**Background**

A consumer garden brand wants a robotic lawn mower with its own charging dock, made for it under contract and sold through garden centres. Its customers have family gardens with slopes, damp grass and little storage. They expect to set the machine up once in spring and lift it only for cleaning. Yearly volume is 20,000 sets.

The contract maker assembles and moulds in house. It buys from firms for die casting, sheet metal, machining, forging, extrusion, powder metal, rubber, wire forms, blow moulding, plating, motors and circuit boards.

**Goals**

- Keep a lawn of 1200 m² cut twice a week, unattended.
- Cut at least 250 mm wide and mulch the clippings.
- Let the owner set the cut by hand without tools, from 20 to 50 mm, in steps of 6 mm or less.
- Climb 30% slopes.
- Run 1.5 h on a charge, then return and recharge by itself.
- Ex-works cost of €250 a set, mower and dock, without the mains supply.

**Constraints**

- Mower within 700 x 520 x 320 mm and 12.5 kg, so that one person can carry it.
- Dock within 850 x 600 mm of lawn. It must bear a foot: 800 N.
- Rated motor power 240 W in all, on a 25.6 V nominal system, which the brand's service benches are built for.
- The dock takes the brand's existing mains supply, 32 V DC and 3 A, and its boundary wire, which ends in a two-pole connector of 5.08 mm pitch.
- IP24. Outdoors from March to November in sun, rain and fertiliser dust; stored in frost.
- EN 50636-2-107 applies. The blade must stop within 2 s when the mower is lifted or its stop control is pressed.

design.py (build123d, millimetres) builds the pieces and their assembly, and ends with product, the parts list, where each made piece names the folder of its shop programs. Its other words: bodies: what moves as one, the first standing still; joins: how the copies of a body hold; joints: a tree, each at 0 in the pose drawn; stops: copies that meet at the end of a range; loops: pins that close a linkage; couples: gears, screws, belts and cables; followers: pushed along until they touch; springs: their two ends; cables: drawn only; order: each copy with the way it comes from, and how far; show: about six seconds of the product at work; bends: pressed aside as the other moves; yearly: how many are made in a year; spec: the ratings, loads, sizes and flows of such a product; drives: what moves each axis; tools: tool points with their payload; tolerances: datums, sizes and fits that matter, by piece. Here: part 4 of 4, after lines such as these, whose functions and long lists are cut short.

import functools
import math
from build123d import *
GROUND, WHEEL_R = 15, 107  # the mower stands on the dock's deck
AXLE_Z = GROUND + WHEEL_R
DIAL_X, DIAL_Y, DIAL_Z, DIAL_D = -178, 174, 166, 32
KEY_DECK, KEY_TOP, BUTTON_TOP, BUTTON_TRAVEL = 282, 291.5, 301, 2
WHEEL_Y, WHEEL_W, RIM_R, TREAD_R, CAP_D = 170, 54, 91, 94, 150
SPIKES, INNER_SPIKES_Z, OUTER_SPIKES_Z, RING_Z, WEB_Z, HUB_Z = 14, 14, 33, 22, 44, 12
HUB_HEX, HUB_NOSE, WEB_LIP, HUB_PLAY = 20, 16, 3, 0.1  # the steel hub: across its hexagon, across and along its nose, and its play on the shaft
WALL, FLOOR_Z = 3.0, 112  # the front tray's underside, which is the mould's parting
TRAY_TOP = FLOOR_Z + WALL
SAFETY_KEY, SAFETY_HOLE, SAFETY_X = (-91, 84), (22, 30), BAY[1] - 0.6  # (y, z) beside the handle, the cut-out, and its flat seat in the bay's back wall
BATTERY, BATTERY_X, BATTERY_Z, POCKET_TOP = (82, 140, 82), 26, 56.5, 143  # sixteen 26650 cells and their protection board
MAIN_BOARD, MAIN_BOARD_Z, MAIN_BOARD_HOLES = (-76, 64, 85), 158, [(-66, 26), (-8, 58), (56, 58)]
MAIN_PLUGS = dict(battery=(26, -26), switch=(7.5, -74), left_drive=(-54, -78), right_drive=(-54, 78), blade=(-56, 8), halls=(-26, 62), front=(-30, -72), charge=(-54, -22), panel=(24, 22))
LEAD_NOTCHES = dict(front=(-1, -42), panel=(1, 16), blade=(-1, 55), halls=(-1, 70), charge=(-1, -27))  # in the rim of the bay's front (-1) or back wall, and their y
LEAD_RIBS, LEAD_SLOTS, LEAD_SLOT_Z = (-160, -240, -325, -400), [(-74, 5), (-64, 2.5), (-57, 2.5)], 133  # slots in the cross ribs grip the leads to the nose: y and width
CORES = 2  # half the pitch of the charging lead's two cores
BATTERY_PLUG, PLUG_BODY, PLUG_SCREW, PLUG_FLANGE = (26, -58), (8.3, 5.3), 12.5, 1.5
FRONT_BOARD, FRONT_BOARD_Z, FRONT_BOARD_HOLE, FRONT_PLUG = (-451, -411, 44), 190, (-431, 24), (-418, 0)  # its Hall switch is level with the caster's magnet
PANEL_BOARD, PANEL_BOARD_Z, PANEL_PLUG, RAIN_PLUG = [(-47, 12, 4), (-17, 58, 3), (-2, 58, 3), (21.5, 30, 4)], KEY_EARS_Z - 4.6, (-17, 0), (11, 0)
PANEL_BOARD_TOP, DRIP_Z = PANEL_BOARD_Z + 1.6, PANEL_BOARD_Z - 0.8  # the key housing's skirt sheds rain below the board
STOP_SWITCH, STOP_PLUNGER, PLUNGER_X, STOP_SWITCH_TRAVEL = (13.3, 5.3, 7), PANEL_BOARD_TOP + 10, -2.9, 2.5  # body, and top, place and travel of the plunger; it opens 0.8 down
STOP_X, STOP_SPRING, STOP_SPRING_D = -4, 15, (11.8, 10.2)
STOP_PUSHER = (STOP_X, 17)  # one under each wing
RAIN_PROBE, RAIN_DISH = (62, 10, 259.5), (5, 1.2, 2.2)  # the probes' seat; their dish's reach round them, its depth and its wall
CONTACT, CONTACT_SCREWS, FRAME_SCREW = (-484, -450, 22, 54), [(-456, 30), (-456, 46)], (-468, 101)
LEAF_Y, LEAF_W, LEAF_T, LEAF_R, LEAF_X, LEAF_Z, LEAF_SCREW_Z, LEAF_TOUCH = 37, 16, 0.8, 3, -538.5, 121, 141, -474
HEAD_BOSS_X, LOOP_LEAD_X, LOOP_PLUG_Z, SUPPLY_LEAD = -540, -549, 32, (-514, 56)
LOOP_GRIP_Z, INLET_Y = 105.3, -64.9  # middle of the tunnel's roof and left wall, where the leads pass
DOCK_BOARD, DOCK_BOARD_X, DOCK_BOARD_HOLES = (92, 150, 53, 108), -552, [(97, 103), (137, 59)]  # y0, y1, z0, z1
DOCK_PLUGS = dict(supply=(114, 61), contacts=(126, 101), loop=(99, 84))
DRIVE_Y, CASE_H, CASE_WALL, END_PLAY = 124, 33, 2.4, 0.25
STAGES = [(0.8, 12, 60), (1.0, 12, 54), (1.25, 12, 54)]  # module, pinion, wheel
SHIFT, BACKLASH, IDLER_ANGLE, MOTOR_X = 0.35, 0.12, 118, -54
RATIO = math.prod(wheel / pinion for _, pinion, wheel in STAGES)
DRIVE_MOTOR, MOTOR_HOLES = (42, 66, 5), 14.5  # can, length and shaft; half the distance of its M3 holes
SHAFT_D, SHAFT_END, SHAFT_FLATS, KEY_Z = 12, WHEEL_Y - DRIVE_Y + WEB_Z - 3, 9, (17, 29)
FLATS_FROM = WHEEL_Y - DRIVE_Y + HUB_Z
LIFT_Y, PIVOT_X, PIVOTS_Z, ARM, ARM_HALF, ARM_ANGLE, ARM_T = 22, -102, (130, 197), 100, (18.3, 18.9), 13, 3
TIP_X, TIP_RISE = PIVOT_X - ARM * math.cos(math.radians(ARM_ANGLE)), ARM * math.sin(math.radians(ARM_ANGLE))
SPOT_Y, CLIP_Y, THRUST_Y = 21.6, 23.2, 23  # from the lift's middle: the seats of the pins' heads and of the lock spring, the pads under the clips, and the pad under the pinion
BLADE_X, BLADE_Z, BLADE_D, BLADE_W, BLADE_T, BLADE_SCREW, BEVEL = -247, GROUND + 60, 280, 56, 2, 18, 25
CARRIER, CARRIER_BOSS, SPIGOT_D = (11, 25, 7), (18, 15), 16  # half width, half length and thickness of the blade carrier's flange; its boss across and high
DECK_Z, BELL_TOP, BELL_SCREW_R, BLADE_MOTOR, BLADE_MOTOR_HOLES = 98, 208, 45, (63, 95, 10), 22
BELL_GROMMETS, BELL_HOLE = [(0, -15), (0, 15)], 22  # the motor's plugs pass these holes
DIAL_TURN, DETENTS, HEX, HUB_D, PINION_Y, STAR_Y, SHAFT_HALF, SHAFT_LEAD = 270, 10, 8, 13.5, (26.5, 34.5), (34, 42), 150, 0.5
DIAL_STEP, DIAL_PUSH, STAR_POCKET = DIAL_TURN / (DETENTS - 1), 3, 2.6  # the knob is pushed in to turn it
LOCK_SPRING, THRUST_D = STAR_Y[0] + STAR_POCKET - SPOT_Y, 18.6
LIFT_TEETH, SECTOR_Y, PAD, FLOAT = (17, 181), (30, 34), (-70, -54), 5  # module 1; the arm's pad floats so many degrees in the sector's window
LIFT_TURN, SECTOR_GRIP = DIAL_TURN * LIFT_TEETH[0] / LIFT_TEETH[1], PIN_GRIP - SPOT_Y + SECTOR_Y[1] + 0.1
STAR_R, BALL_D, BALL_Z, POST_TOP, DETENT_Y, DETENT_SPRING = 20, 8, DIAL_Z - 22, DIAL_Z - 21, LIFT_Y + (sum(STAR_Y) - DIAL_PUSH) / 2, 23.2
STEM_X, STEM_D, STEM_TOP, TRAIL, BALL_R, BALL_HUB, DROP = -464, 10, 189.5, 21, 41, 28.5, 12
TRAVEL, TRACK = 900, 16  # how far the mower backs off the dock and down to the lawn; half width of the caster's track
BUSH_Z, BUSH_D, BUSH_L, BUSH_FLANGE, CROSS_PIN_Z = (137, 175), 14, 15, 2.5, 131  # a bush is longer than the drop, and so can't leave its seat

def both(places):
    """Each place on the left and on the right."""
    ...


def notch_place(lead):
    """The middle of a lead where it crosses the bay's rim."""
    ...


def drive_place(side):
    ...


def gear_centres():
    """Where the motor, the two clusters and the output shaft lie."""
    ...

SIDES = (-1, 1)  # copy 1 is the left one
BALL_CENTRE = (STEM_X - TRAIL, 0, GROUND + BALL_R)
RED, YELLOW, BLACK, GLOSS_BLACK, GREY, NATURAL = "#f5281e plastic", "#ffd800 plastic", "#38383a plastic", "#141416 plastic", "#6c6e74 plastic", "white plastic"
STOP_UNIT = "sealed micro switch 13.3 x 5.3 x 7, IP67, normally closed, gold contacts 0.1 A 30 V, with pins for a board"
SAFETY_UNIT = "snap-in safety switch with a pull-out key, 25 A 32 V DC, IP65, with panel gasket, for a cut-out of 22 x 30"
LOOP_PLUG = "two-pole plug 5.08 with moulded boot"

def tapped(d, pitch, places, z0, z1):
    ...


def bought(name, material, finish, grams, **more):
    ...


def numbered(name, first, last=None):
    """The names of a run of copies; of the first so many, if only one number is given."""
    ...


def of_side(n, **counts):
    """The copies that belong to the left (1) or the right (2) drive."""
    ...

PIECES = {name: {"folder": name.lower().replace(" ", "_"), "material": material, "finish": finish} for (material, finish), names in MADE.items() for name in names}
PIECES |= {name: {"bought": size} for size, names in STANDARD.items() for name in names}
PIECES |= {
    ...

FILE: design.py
    "Safety key": bought(SAFETY_UNIT, "PA6", RED, 9),
    "Stop switch": bought(STOP_UNIT, "PA6", GLOSS_BLACK, 0.7),
    "Stop plunger": bought(STOP_UNIT, "acetal (POM)", NATURAL, 0.03),
    "Light pipe": bought("press-in light pipe 3 x 22", "PC", "clear", 0.2),
    "Battery pad": bought("self-adhesive foam pad 60 x 80 x 6.5", "foam", "black rubber", 3),
    "Hatch seal": bought("endless sealing cord 2 x 460", "rubber EPDM", "black rubber", 1.7),
    "Grommet": bought("slit edge grommet for a notch of 10 x 14 and a cable of 5", "rubber EPDM", "black rubber", 0.8),
    "Blade lead grommet": bought("slit edge grommet for a notch of 10 x 14 and a cable of 6", "rubber EPDM", "black rubber", 0.8),
    "Twin grommet": bought("slit edge grommet for a notch of 10 x 14 and two wires of 2.5", "rubber EPDM", "black rubber", 0.9),
    "Housing grommet": bought("slit grommet 22 x 3 for a cable of 6", "rubber EPDM", "black rubber", 2.6),
    "Vent": bought("snap-in vent 10 x 3 with a watertight membrane that passes air and sound", "TPE", "black rubber", 0.5),
    "Loop lead grip": bought("cord grip for a hole of 10, cable 7", "rubber EPDM", "black rubber", 1),
    "Supply inlet": bought("keyed two-pole DC socket 32 V 3 A, IP44, moulded on its lead, for a hole of 8", "TPE", "black rubber", 2),
    "Knob clip": bought("spring clip 13.5 x 5 for a slit knob hub", "spring steel", "blackened steel", 0.9),
    "Button washer": bought("wide washer ISO 7093 M3", "stainless steel", "stainless steel", 0.35),
    "Lip seal": bought("radial shaft seal 12 x 22 x 5", "rubber NBR", "black rubber", 3),
    "Shaft key": bought("parallel key DIN 6885 A 4 x 4 x 12", "steel", "steel", 1.4),
    "Gear bush": bought("oil-filled sintered bronze bush 5 x 7 x 12, C8 / s7", "sintered bronze", "bronze", 1.5),
    "Shaft spacer": bought("spacer sleeve 12 x 16 x 5", "steel", "steel", 3.4),
    "Caster spacer": bought("nylon spacer 10 x 14 x 12", "PA6", GLOSS_BLACK, 1),
    "Motor sleeve": bought("flanged compression limiter for M4, 6 x 3, flange 12", "steel", "zinc steel", 1.1),
    "Wheel washer": bought("mudguard washer 5.3 x 20 x 1.5", "stainless steel", "stainless steel", 3.4),
    "Caster washer": bought("wide washer ISO 7093 M5", "stainless steel", "stainless steel", 1.5),
    "Lift magnet": bought("nickel-plated NdFeB ring magnet 18 x 5.5 x 4", "NdFeB", "nickel", 7),  # north pole down
    "Loop plug boot": bought(LOOP_PLUG, "PVC", GLOSS_BLACK, 4),
    "Loop plug": bought(LOOP_PLUG, "PA6", "#6fcf8a plastic", 3),
}
PIECES["Contact leaf"]["flexible"] = True
PIECES["Wheel shaft"]["threads"] = tapped(5, 0.8, [(0, 0)], SHAFT_END, SHAFT_END - 12)
PIECES["Blade carrier"]["threads"] = tapped(5, 0.8, both([(0, BLADE_SCREW)]), BLADE_Z + BLADE_T, BLADE_Z + BLADE_T + CARRIER[2])

BODIES = {
    "dock": ["Dock plate-1"],
    "mower": ["Chassis-1", "Bay seal-1", "Inner cover-1", "Battery-1", "Battery plug-1", "Twin grommet-1", "Vent-1", "Battery hatch-1", "Hatch seal-1", "Safety switch-1", "Safety key-1", "Main board-1", "Sensor board-1",
              "Lift frame-1", "Detent spring-1", "Lock spring-1", "Left bezel-1", "Right bezel-1", "Nose frame-1", "Bumper-1", "Body-1", "Skirt-1", "Left cheek-1", "Right cheek-1", "Lid-1", "Badge-1", "Slot insert-1",
              "Panel-1", "Key housing-1", "Key mat-1", "Stop spring-1", "Panel board-1", "Lift pin-1", "Sector pin-1", "Pin clip-1", "Pin clip-4"]
    + [copy for name, count in {"Cover screw": 5, "Battery pad": 2, "Battery plug screw": 2, "Hatch screw": 8, "Main board screw": 6, "Sensor board screw": 2, "Charging contact": 2, "Contact screw": 4, "Grommet": 2, "Blade lead grommet": 2,
                                "Gear case": 2, "Gear lid": 2, "Gear lid screw": 10, "Drive screw": 8, "Drive motor": 2, "Drive motor screw": 4, "Motor O-ring": 2, "Gear pin": 4, "Bearing outer ring": 4, "Lip seal": 2, "Lift frame screw": 4,
                                "Caster bush": 2, "Nose frame screw": 2, "Cheek screw": 4, "Shell screw": 20, "Rain probe": 2, "Panel screw": 3, "Panel board screw": 3, "Light pipe": 2, "Stop switch": 2}.items() for copy in numbered(name, count)],
    "dial": ["Height shaft-1", "Height pinion-1", "Detent wheel-1", "Height dial-1", "Height knob-1", *numbered("Shaft pin", 2), *numbered("Knob clip", 2)],
    "detent": ["Detent ball-1"],
    "sector": ["Lift sector-1"],
    "upper arm": ["Upper arm-1"],
    "lower arm": ["Lower arm-1"],
    "deck": ["Motor housing-1", "Blade guard-1", "Blade motor-1", *numbered("Guard screw", 4), *numbered("Motor sleeve", 4), *numbered("Blade motor screw", 4), *numbered("Lift pin", 2, 3), *numbered("Pin clip", 2, 3), *numbered("Housing grommet", 2)],
    "blade": ["Blade rotor-1", "Blade carrier-1", "Blade hub-1", "Hub screw-1", "Blade-1", *numbered("Blade screw", 2)],
    "caster": ["Caster stem-1", "Stem pin-1", "Thrust washer-1", "Lift magnet-1", "Caster spacer-1", "Caster cap-1", *numbered("Caster washer", 2), *numbered("Caster screw", 2)],
    "caster ball": [*numbered("Caster half", 2), *numbered("Caster bush", 3, 4)],
    "stop button": ["Stop button-1", "Button washer-1", "Button screw-1"],
    "plunger 1": ["Stop plunger-1"],
    "plunger 2": ["Stop plunger-2"],
}
JOINS = [["Guide rail-1", "Dock plate-1", "press"], ["Badge-1", "Lid-1", "glue"], ["Slot insert-1", "Lid-1", "snap"], ["Key mat-1", "Key housing-1", "snap"], ["Safety switch-1", "Chassis-1", "snap"], ["Safety key-1", "Safety switch-1", "snap"],
         ["Battery pad-1", "Battery-1", "glue"], ["Battery pad-2", "Battery-1", "glue"], ["Left bezel-1", "Body-1", "press"], ["Right bezel-1", "Body-1", "press"],
         ["Stem pin-1", "Caster stem-1", "press"], ["Caster half-1", "Caster half-2", "weld"], ["Blade hub-1", "Blade carrier-1", "press"],
         ["Knob clip-1", "Height dial-1", "clamp"], ["Knob clip-2", "Height knob-1", "clamp"], ["Loop lead grip-1", "Head cover-1", "snap"], ["Supply inlet-1", "Head cover-1", "snap"]]
JOINS += [[copy, "Height shaft-1", "press"] for copy in BODIES["dial"][1:7]]
JOINS += [[f"Caster bush-{n}", "Chassis-1", "press"] for n in (1, 2)]  # the stem's washers shut them in
JOINS += [[f"Caster bush-{n + 2}", f"Caster half-{n}", "press"] for n in (1, 2)] + [[copy, "Blade guard-1", "press"] for copy in numbered("Motor sleeve", 4)]
JOINS += [[f"Light pipe-{n}", "Key housing-1", "press"] for n in (1, 2)] + [[f"Stop switch-{n}", "Panel board-1", "solder"] for n in (1, 2)]
JOINS += [[f"{piece}-{n}", f"Gear case-{n}", "glue"] for piece in ("Gear lid", "Drive motor") for n in (1, 2)]  # a liquid gasket, which seals the case; the screws hold it


def hinge(name, on, moves, at, axis, **more):
    return {"name": name, "type": "hinge", "on": on, "moves": moves, "at": list(at), "axis": list(axis), **more}


OFF_DOCK = {"travel.slide": TRAVEL}
JOINTS = [
    {"name": "travel", "type": "turn-slide", "on": "dock", "moves": "mower", "at": [0, 0, AXLE_Z], "axis": [1, 0, -GROUND / TRAVEL], "about": [0, 0, 1], "range": {"slide": [0, TRAVEL], "turn": [-180, 180]},
     "after": OFF_DOCK, "lifts_off": True, "comes_out": True},
    {"name": "dial", "type": "turn-slide", "on": "mower", "moves": "dial", "at": [DIAL_X, 0, DIAL_Z], "axis": [0, -1, 0], "range": {"slide": [0, DIAL_PUSH], "turn": [0, DIAL_TURN]},
     "holds_by": ["Height pinion-1", "Lift frame-1"], "after": {"dial.slide": DIAL_PUSH, "float": 0}},
    {"name": "detent", "type": "slide", "on": "mower", "moves": "detent", "at": [DIAL_X, DETENT_Y, BALL_Z], "axis": [0, 0, 1], "range": [-2.2, 0]},
    hinge("lift", "mower", "sector", (PIVOT_X, LIFT_Y - SECTOR_Y[0], PIVOTS_Z[1]), (0, 1, 0)),
    hinge("float", "sector", "upper arm", (PIVOT_X, LIFT_Y, PIVOTS_Z[1]), (0, 1, 0), range=[0, FLOAT], holds_by="load"),
    hinge("deck", "upper arm", "deck", (TIP_X, LIFT_Y, PIVOTS_Z[1] + TIP_RISE), (0, 1, 0)),
    hinge("lower arm", "mower", "lower arm", (PIVOT_X, LIFT_Y, PIVOTS_Z[0]), (0, 1, 0)),
    hinge("blade", "deck", "blade", (BLADE_X, LIFT_Y, DECK_Z), (0, 0, -1)),
    # The caster swivels without end
    {"name": "caster", "type": "turn-slide", "on": "mower", "moves": "caster", "at": [STEM_X, 0, sum(BUSH_Z) / 2], "axis": [0, 0, 1], "range": {"slide": [-DROP, 0], "turn": [-180, 180]}, "after": OFF_DOCK, "holds_by": "load", "lifted": True},
    hinge("caster roll", "caster", "caster ball", BALL_CENTRE, (0, 1, 0)),
    {"name": "stop", "type": "slide", "on": "mower", "moves": "stop button", "at": [STOP_X, 0, KEY_DECK], "axis": [0, 0, -1], "range": [0, BUTTON_TRAVEL]},
    *[{"name": f"plunger {n}", "type": "slide", "on": "mower", "moves": f"plunger {n}", "at": [*at, PANEL_BOARD_TOP + 5], "axis": [0, 0, -1], "range": [0, STOP_SWITCH_TRAVEL]} for n, at in enumerate(both([STOP_PUSHER]), 1)],
]
COUPLES = [{"follows": "lift", "drive": "dial.turn", "ratio": -LIFT_TURN / DIAL_TURN, "between": ["Lift sector-1", "Height pinion-1"]}]
DRIVES = [{"joint": "blade", "by": ["Blade motor-1", "Blade rotor-1"], "rated": 0.55, "peak": 0.75, "speed": 3500 * 6}]  # 0.062 N m an ampere, at 9 and 12 A
DRIVE_STEPS, WHEEL_STEPS = [], []


def put(copies, way=None, travel=40):
    copies = [copies] if isinstance(copies, str) else copies
    return {"put": copies, "from": list(way), "travel": travel} if way else {"put": copies}


def group(name, *steps):
    return {"group": name, "steps": list(steps)}


UP, DOWN, NOSE, TAIL, LEFT, RIGHT = (0, 0, 1), (0, 0, -1), (-1, 0, 0), (1, 0, 0), (0, -1, 0), (0, 1, 0)
for n, (side, hand, out, back) in enumerate(((-1, "left", LEFT, RIGHT), (1, "right", RIGHT, LEFT)), 1):
    outer, inner = of_side(n, Bearing_outer_ring=2), of_side(n, Bearing_inner_ring=2)
    shafts = [f"{hand} {name}" for name in ("rotor", "first gear", "second gear", "wheel")]
    gears = of_side(n, Motor_pinion=1, First_cluster_gear=1, Second_cluster_gear=1, Output_gear=1)
    BODIES |= dict(zip(shafts, ([gears[0], f"Drive rotor-{n}"], gears[1:2], [gears[2], f"Gear bush-{n}"],
                                gears[3:] + inner + of_side(n, Wheel_shaft=1, Shaft_key=1, Shaft_spacer=1, Wheel_hub=1, Wheel=1, Grip_ring=1, Grip_ring_screw=4, Wheel_cap=1, Wheel_washer=1, Wheel_screw=1))))
    JOINTS += [hinge(name, "mower", name, (drive_place(side) * Pos(*at, 15)).position, RIGHT) for name, at in zip(shafts, gear_centres())][::-1]
    COUPLES += [{"follows": shafts[k], "drive": shafts[k + 1], "ratio": -wheel / pinion, "between": gears[k:k + 2]} for k, (_, pinion, wheel) in enumerate(STAGES)][::-1]
    DRIVES.append({"joint": shafts[3], "by": of_side(n, Drive_motor=1, Drive_rotor=1), "rated": 2.8, "peak": 6, "speed": round(3900 * 6 / RATIO)})
    JOINS += [[a, f"{b}-{n}", how] for a, b, how in [(gears[0], "Drive rotor", "glue"), (outer[0], "Gear case", "press"), (outer[1], "Gear lid", "press"), (f"Lip seal-{n}", "Gear lid", "press"), (f"Gear bush-{n}", "Second cluster gear", "press"),
                                                    (f"Wheel-{n}", "Wheel hub", "overmould"), (f"Wheel cap-{n}", "Grip ring", "snap"), *[(ring, "Wheel shaft", "press") for ring in inner], *[(pin, "Gear case", "press") for pin in of_side(n, Gear_pin=2)]]]
    to_cluster = Vector(TAIL).rotate(Axis.Y, side * IDLER_ANGLE)
    DRIVE_STEPS += [
        group(f"{hand} shaft", put(f"Wheel shaft-{n}"), put(f"Shaft key-{n}", TAIL, 10), put(gears[3], back), put(f"Shaft spacer-{n}", back), put([outer[0], inner[0]], back), put([outer[1], inner[1]], out, 70)),
        group(f"{hand} cluster", put(gears[2]), put(f"Gear bush-{n}", back)),
        group(f"{hand} train", put(f"@{hand} shaft"), put(f"@{hand} cluster", to_cluster)),  # they go into the case in mesh, as the bearing would not pass the cluster
        group(f"{hand} lid", put(f"Gear lid-{n}"), put(f"Lip seal-{n}", out)),
        group(f"{hand} drive", put(f"Gear case-{n}"), put(of_side(n, Drive_motor=1, Drive_rotor=1), back), put(of_side(n, Drive_motor_screw=2), out), put(gears[0], out), put(of_side(n, Gear_pin=2), out),
              put(gears[1], out), put(f"@{hand} train", out), put(f"@{hand} lid", out, 70), put(of_side(n, Gear_lid_screw=5), out), put(f"Motor O-ring-{n}", back, 80)),
        group(f"{hand} wheel", put(f"Wheel hub-{n}"), put(f"Wheel-{n}", back), put(f"Grip ring-{n}", out), put(of_side(n, Grip_ring_screw=4), back)),
    ]
    WHEEL_STEPS += [put(f"@{hand} wheel", out, 70), put(f"Wheel washer-{n}", out), put(f"Wheel screw-{n}", out), put(f"Wheel cap-{n}", out)]

ORDER = [
    group("head", put("Head cover-1"), put("Loop lead grip-1", DOWN, 15), put("Supply inlet-1", RIGHT, 20), put("Dock board-1", TAIL), put(numbered("Dock board screw", 2), TAIL)),
    *DRIVE_STEPS,
    group("lift", put("Lift frame-1"), put("Lower arm-1", UP, 100), put("Lift pin-1", LEFT, 60), put("Pin clip-1", NOSE, 15), put("Detent spring-1", UP), put("Detent ball-1", UP),
          put("Height pinion-1", LEFT), put("Lock spring-1", RIGHT), put("Detent wheel-1", RIGHT), put("Height shaft-1", LEFT, 220), put(numbered("Shaft pin", 2), UP), put("Upper arm-1", UP),
          put("Lift sector-1", LEFT, 150), put("Sector pin-1", LEFT, 70), put("Pin clip-4", NOSE, 15)),
    group("deck", put("Blade guard-1"), put(numbered("Motor sleeve", 4), DOWN), put(["Blade motor-1", "Blade rotor-1"], UP), put(numbered("Blade motor screw", 4), DOWN),
          put("Motor housing-1", UP, 110), put(numbered("Guard screw", 4), DOWN), put(numbered("Housing grommet", 2), UP, 10)),
    group("hub", put("Blade carrier-1"), put("Blade hub-1", UP)),
    group("ball", put("Caster half-1"), put("Caster half-2", RIGHT), put("Caster bush-3", LEFT), put("Caster bush-4", RIGHT)),
    group("caster", put("Caster stem-1"), put("Caster spacer-1", LEFT, 80), put("@ball", LEFT, 80), put("Caster washer-2", LEFT), put("Caster cap-1", LEFT), put("Caster screw-2", LEFT), put("Stem pin-1", LEFT), put("Thrust washer-1", UP, 70)),
    group("cover", put("Inner cover-1"), put("Bay seal-1", DOWN), put("Vent-1", UP, 10)),
    group("dial", put("Height dial-1"), put("Knob clip-1", RIGHT)),
    group("knob", put("Height knob-1"), put("Knob clip-2", LEFT)),
    group("hatch", put("Battery hatch-1"), put("Hatch seal-1", UP)),
    group("battery", put("Battery-1"), put("Battery pad-1", UP), put("Battery pad-2", DOWN)),
    group("keys", put("Key housing-1"), put(numbered("Light pipe", 2), DOWN), put("Key mat-1", UP), put("Stop spring-1", UP), put("Stop button-1", UP), put("Button washer-1", DOWN), put("Button screw-1", DOWN)),
    group("switches", put("Panel board-1"), *[put([f"Stop switch-{n}", f"Stop plunger-{n}"], UP) for n in (1, 2)]),
    group("panel", put("Panel-1"), put("@keys", DOWN), put("@switches", DOWN), put(numbered("Panel board screw", 3), DOWN)),
    group("body", put("Body-1"), put(numbered("Rain probe", 2), UP), put("@panel", UP), put(numbered("Panel screw", 3), DOWN)),
    group("skirt", put("Skirt-1"), put(["Left cheek-1", "Right cheek-1"], UP), put(numbered("Cheek screw", 4), DOWN)),
    group("lid", put("Lid-1"), put("Badge-1", UP), put("Slot insert-1", (-0.13, 0, 1))),
    group("mower", put("Chassis-1"), put("Battery plug-1", DOWN, 110), put(numbered("Battery plug screw", 2), DOWN, 110), put("Safety switch-1", TAIL), put("Caster bush-1", DOWN), put("Caster bush-2", UP),
          put("@left drive", LEFT, 80), put("@right drive", RIGHT, 80), put(numbered("Drive screw", 4), LEFT), put(numbered("Drive screw", 5, 8), RIGHT),
          put("@lift", UP), put(numbered("Lift frame screw", 4), DOWN), put("@deck", DOWN, 150), *[{"put": [pin], "path": [[0, -66, 0], [0, 0, 130]]} for pin in numbered("Lift pin", 2, 3)], put(numbered("Pin clip", 2, 3), UP, 15),
          put(numbered("Charging contact", 2), UP), put(numbered("Contact screw", 4), UP),
          put("@caster", DOWN, 90), put("Caster washer-1", UP), put("Lift magnet-1", UP), put("Caster screw-1", UP), put("Sensor board-1", UP), put(numbered("Sensor board screw", 2), UP),
          put("Main board-1", UP), put(numbered("Main board screw", 6), UP), put([*numbered("Grommet", 2), *numbered("Blade lead grommet", 2), "Twin grommet-1"], UP, 20),
          put("@cover", UP), put(numbered("Cover screw", 5), DOWN, 80),
          put("Bumper-1", NOSE, 170), put(numbered("Shell screw", 6), DOWN, 70), put("Nose frame-1", NOSE), put(numbered("Nose frame screw", 2), UP),
          put("@body", UP, 200), put(numbered("Shell screw", 7, 12), DOWN, 120), put("@skirt", UP, 150), put(numbered("Shell screw", 13, 16), DOWN, 100), put("@lid", UP, 80), put(numbered("Shell screw", 17, 20), DOWN, 160),
          put("Left bezel-1", LEFT), put("Right bezel-1", RIGHT), put("@dial", LEFT, 60), put("@knob", RIGHT, 60),
          put("@hub", DOWN), put("Hub screw-1", DOWN), *WHEEL_STEPS,
          put("@battery", DOWN, 100), put("@hatch", DOWN), put(numbered("Hatch screw", 8), DOWN), put("Blade-1", DOWN), put(numbered("Blade screw", 2), DOWN), put("Safety key-1", TAIL)),
    *[group(f"contact {n}", put(f"Contact finger-{n}"), put(f"Contact leaf-{n}", DOWN)) for n in (1, 2)],
    put("Dock plate-1"), put("@contact 1", NOSE, 90), put("@contact 2", NOSE, 90), put(numbered("Leaf screw", 2), NOSE), put("@head", NOSE, 70), put(numbered("Head screw", 2), NOSE, 60),
    put(["Loop plug boot-1", "Loop plug-1"], NOSE), put("Guide rail-1", UP), put("@mower", TAIL, TRAVEL),
]


def cable(d, colour, *points):
    return {"d": d, "finish": f"{colour} rubber", "through": [[body, list(at), list(way)] for body, at, way in points]}


def plug(name):
    """The top of a socket on the main board."""
    return (*MAIN_PLUGS[name], MAIN_BOARD_Z + 9)


def out_of_bay(name, y=0):
    """From a socket in an arch to its notch in the bay's rim, and out through the grommet."""
    start, notch, way = Vector(plug(name)) + (0, y, 0), notch_place(name).position + (0, y, 0), Vector(LEAD_NOTCHES[name][0], 0, 0)
    inside = notch - way * 9
    crown = (start + inside) / 2 - way * 4 + (0, 0, 18)
    return ("mower", start, UP), ("mower", crown, (inside - start).normalized()), ("mower", inside, way), ("mower", notch + way * 6, way)


def to_nose(y, width):
    """In the slots of the chassis's cross ribs, under the height shaft."""
    return [("mower", (x, y, LEAD_SLOT_Z + width / 2 + 0.2), NOSE) for x in (LEAD_RIBS[0] + 4, LEAD_RIBS[-1] - 3)]


def along_wall(x, y, name):
    """Up between the main board and the bay's wall, and over to a socket."""
    return ("mower", (x, y, 120), UP), ("mower", (x, y, 172), UP), ("mower", plug(name), DOWN)


# Rails: 25.6 V from the battery through a 15 A fuse and the safety key, 15 A at most, on tracks in both faces of the board; the stop relay passes it on to the three bridges, once a resistor has charged their capacitors.
#   5 V, 1 A from the step-down converter, for the encoders, Hall sensors and the sensor board; 3.3 V, 0.3 A from the regulator, for the controller and the panel.
#   32 V, 3 A from the dock's supply lead, through its fuse to the dock's charger: 2.5 A up to 28.8 V, by the contact leaves and the charging contacts to the charge switch, which the controller works. The left leaf and contact are plus.
#   That feeds the battery's side of the safety key, so that with the key pulled nothing is powered, on the dock or off it.
# Drive motors (0.8 A, limited to 1.6 A) and their encoders: one H bridge each, by the drive leads. Braking is by shorting the windings.
#   Their shunts tell the controller of an obstacle (more current) and of a lifted tail (none, with the encoders running).
# Blade motor (9 A, limited to 12 A by two phase shunts): the three-phase bridge, by the blade lead; its Hall sensors and thermistor by the Hall lead.
#   It brakes at that current in 0.6 s, into the battery through a diode across the relay.
# Stop button: its two normally closed switches in series hold the relay's latch, by the panel lead, which also carries the keys, lamps and rain probes. A press or a broken core drops the relay until it is armed anew.
# The blade lies open to the grass; when the mower is lifted or tilted, the controller brakes it.
# Wire coils and lift sensor: the controller's inputs, by the sensor lead. The boundary loop: the dock board's driver, by the loop lead.
# Leads come with their plugs on: they are plugged in, and laid into the rim in slit grommets, before the cover closes. The panel lead has slack for the body to be put on.
# They are soldered to the contacts and leaves, and end in crimped terminals at the rain probes
CABLES = [
    cable(5, "red", ("mower", (*BATTERY_PLUG, POCKET_TOP + 8), UP), ("mower", (*BATTERY_PLUG, 172), UP), ("mower", plug("battery"), DOWN)),
    cable(5, "red", ("mower", (SAFETY_X - 30, *SAFETY_KEY), NOSE), *along_wall(14, -102, "switch")),
    *[cable(4, "black", ("mower", (MOTOR_X, side * (DRIVE_Y - DRIVE_MOTOR[1]), AXLE_Z), (0, -side, 0)), ("mower", (MOTOR_X + 24, side * 46, AXLE_Z - 8), TAIL), ("mower", (-25, side * 76, AXLE_Z - 12), (0, side, 0)),
            *along_wall(-26, side * 100, name)) for side, name in ((-1, "left_drive"), (1, "right_drive"))],
    *[cable(6, "black", *out_of_bay(name), ("mower", (-116, LEAD_NOTCHES[name][1], 200), UP), ("deck", (BLADE_X + x + 40, LIFT_Y + y, 248), NOSE), ("deck", (BLADE_X + x, LIFT_Y + y, BELL_TOP + 4), DOWN),
            ("deck", (BLADE_X + x, LIFT_Y + y, DECK_Z + BLADE_MOTOR[1]), DOWN)) for name, (x, y) in zip(("blade", "halls"), BELL_GROMMETS)],
    cable(5, "grey", *out_of_bay("front"), ("mower", (-104, LEAD_NOTCHES["front"][1], 162), NOSE), *to_nose(*LEAD_SLOTS[0]), ("mower", (-421, -70, 160), UP), ("mower", (FRONT_PLUG[0], -24, 220), RIGHT), ("mower", (*FRONT_PLUG, FRONT_BOARD_Z + 8), DOWN)),
    *[cable(2.5, colour, *out_of_bay("charge", side * CORES), ("mower", (-108, LEAD_NOTCHES["charge"][1] + side * CORES, 160), NOSE), *to_nose(*slot), *[("mower", (-415, y, 138), RIGHT) for y in (-40, 26) if side > 0],
            ("mower", (-436, side * 40, 134), NOSE), ("mower", (CONTACT[1] - 2.5, side * sum(CONTACT[2:]) / 2, TRAY_TOP + 1), DOWN)) for side, colour, slot in zip(SIDES, ("red", "black"), LEAD_SLOTS[1:])],
    cable(5, "grey", *out_of_bay("panel"), *[("mower", at, way) for at, way in (((93, 16, 186), UP), ((66, 8, 208), NOSE), ((5, -60, 204), NOSE), ((-55, 0, 204), RIGHT), ((-15, 55, 204), TAIL), ((5, 25, 222), LEFT))],
          ("mower", (*PANEL_PLUG, PANEL_BOARD_Z - 6), UP)),
    *[cable(1.5, "white", ("mower", (x, y, z - 13), DOWN), ("mower", (RAIN_PLUG[0], y / 10, PANEL_BOARD_Z - 6), UP)) for x, y, z in both([RAIN_PROBE])],
    cable(5, "black", ("dock", (SUPPLY_LEAD[0], INLET_Y, SUPPLY_LEAD[1]), LEFT), ("dock", (SUPPLY_LEAD[0], -70, SUPPLY_LEAD[1]), LEFT), ("dock", (-534, -88, 80), UP), ("dock", (-563, -30, 117), RIGHT), ("dock", (-563, 30, 117), RIGHT),
          ("dock", (-524, 92, 72), RIGHT), ("dock", (DOCK_BOARD_X + 10, *DOCK_PLUGS["supply"]), NOSE)),
    *[cable(2.5, colour, ("dock", (DOCK_BOARD_X + 10, DOCK_PLUGS["contacts"][0] - side * 2, DOCK_PLUGS["contacts"][1]), TAIL), ("dock", (-538, 100, 122 - side * 2), LEFT), ("dock", (-552, 53, 151 - side * 2), LEFT),
            ("dock", (LEAF_X - LEAF_T, side * LEAF_Y, LEAF_SCREW_Z + 8), TAIL)) for side, colour in ((-1, "red"), (1, "black"))],
    cable(7, "black", ("dock", (DOCK_BOARD_X + 10, *DOCK_PLUGS["loop"]), TAIL), ("dock", (-545, 70, 114), LEFT), ("dock", (LOOP_LEAD_X, 44, 116), LEFT), ("dock", (LOOP_LEAD_X, 16, 129), LEFT), ("dock", (LOOP_LEAD_X, 0, 112), DOWN), ("dock", (LOOP_LEAD_X, 0, LOOP_PLUG_Z + 41), DOWN)),
]
ROLL, PIVOT_TURN = math.degrees(TRAVEL / WHEEL_R), 70
SPIN = PIVOT_TURN * (WHEEL_Y + WHEEL_W / 2) / WHEEL_R

product = {
    "name": "Robotic lawn mower with dock",
    "yearly": 20000,
    "pieces": PIECES,
    "bodies": BODIES,
    "joins": JOINS,
    "joints": JOINTS,
    "stops": [{"joint": "dial.turn", "at": turn, "between": ["Detent wheel-1", "Lift frame-1"]} for turn in (0, DIAL_TURN)]
    + [{"joint": "dial.slide", "at": 0, "between": ["Height pinion-1", "Lift frame-1"]}, {"joint": "dial.slide", "at": DIAL_PUSH, "between": ["Detent wheel-1", "Lift frame-1"]}]
    + [{"joint": "float", "at": turn, "between": ["Upper arm-1", "Lift sector-1"]} for turn in (0, FLOAT)]
    + [{"joint": "stop", "at": 0, "between": ["Button washer-1", "Key housing-1"]}, {"joint": "stop", "at": BUTTON_TRAVEL, "between": ["Stop button-1", "Key housing-1"]},
       {"joint": "caster.slide", "at": 0, "between": ["Thrust washer-1", "Caster bush-1"]}, {"joint": "caster.slide", "at": -DROP, "between": ["Caster washer-1", "Caster bush-2"]}],
    "loops": [{"between": ["lower arm", "deck"], "at": [TIP_X, LIFT_Y, PIVOTS_Z[0] + TIP_RISE], "axis": [0, 1, 0]}],
    "couples": COUPLES,
    "followers": [{"joint": "detent", "between": ["Detent ball-1", "Detent wheel-1"], "toward": 1}] + [{"joint": f"plunger {n}", "between": [f"Stop plunger-{n}", "Stop button-1"], "toward": -1} for n in (1, 2)],
    "bends": [[f"Contact leaf-{n}", f"Charging contact-{n}"] for n in (1, 2)],
    "springs": [{"copy": "Detent spring-1", "from": ["mower", [DIAL_X, DETENT_Y, TRAY_TOP + WALL]], "to": ["detent", [DIAL_X, DETENT_Y, TRAY_TOP + WALL + DETENT_SPRING]]},
                {"copy": "Lock spring-1", "from": ["mower", [DIAL_X, LIFT_Y + SPOT_Y, DIAL_Z]], "to": ["dial", [DIAL_X, LIFT_Y + SPOT_Y + LOCK_SPRING, DIAL_Z]]},
                {"copy": "Stop spring-1", "from": ["mower", [STOP_X, 0, KEY_DECK]], "to": ["stop button", [STOP_X, 0, KEY_DECK + STOP_SPRING]]}],
    # The wheel's flats are held close, so that every coated hub goes on and rocks little as the drive reverses
    "tolerances": {piece: {"features": [{"at": [side * flats / 2, 0, z], "place": band} for side in SIDES]}
                   for piece, flats, z, band in (("Wheel shaft", SHAFT_FLATS, (FLATS_FROM + SHAFT_END) / 2, 0.02), ("Wheel hub", SHAFT_FLATS + HUB_PLAY, (HUB_Z + WEB_Z) / 2, 0.035))},
    "drives": DRIVES,
    "tools": [{"on": "Blade-1", "at": [BLADE_X, LIFT_Y, BLADE_Z], "payload_kg": 0}],
    "cables": CABLES,
    "order": ORDER,
    "show": [{"move": {"travel.slide": TRAVEL, "left wheel": ROLL, "right wheel": ROLL, "caster roll": math.degrees(TRAVEL / BALL_R)}, "seconds": 2},
             {"move": {"dial.slide": DIAL_PUSH}, "seconds": 0.2}, {"move": {"dial.turn": DIAL_TURN, "float": 0}, "seconds": 1}, {"move": {"dial.slide": 0}, "seconds": 0.2},
             {"move": {"travel.turn": PIVOT_TURN, "left wheel": ROLL + SPIN, "right wheel": ROLL - SPIN, "caster.turn": -90, "blade": 1800}, "seconds": 2, "steady": True},
             {"move": {"stop": BUTTON_TRAVEL}, "seconds": 0.4}, {"move": {"stop": 0}, "seconds": 0.4}],
    "spec": {"grams": 12800, "volts": 25.6, "watts": 240, "ip": 24, "run_hours": 1.5},
}
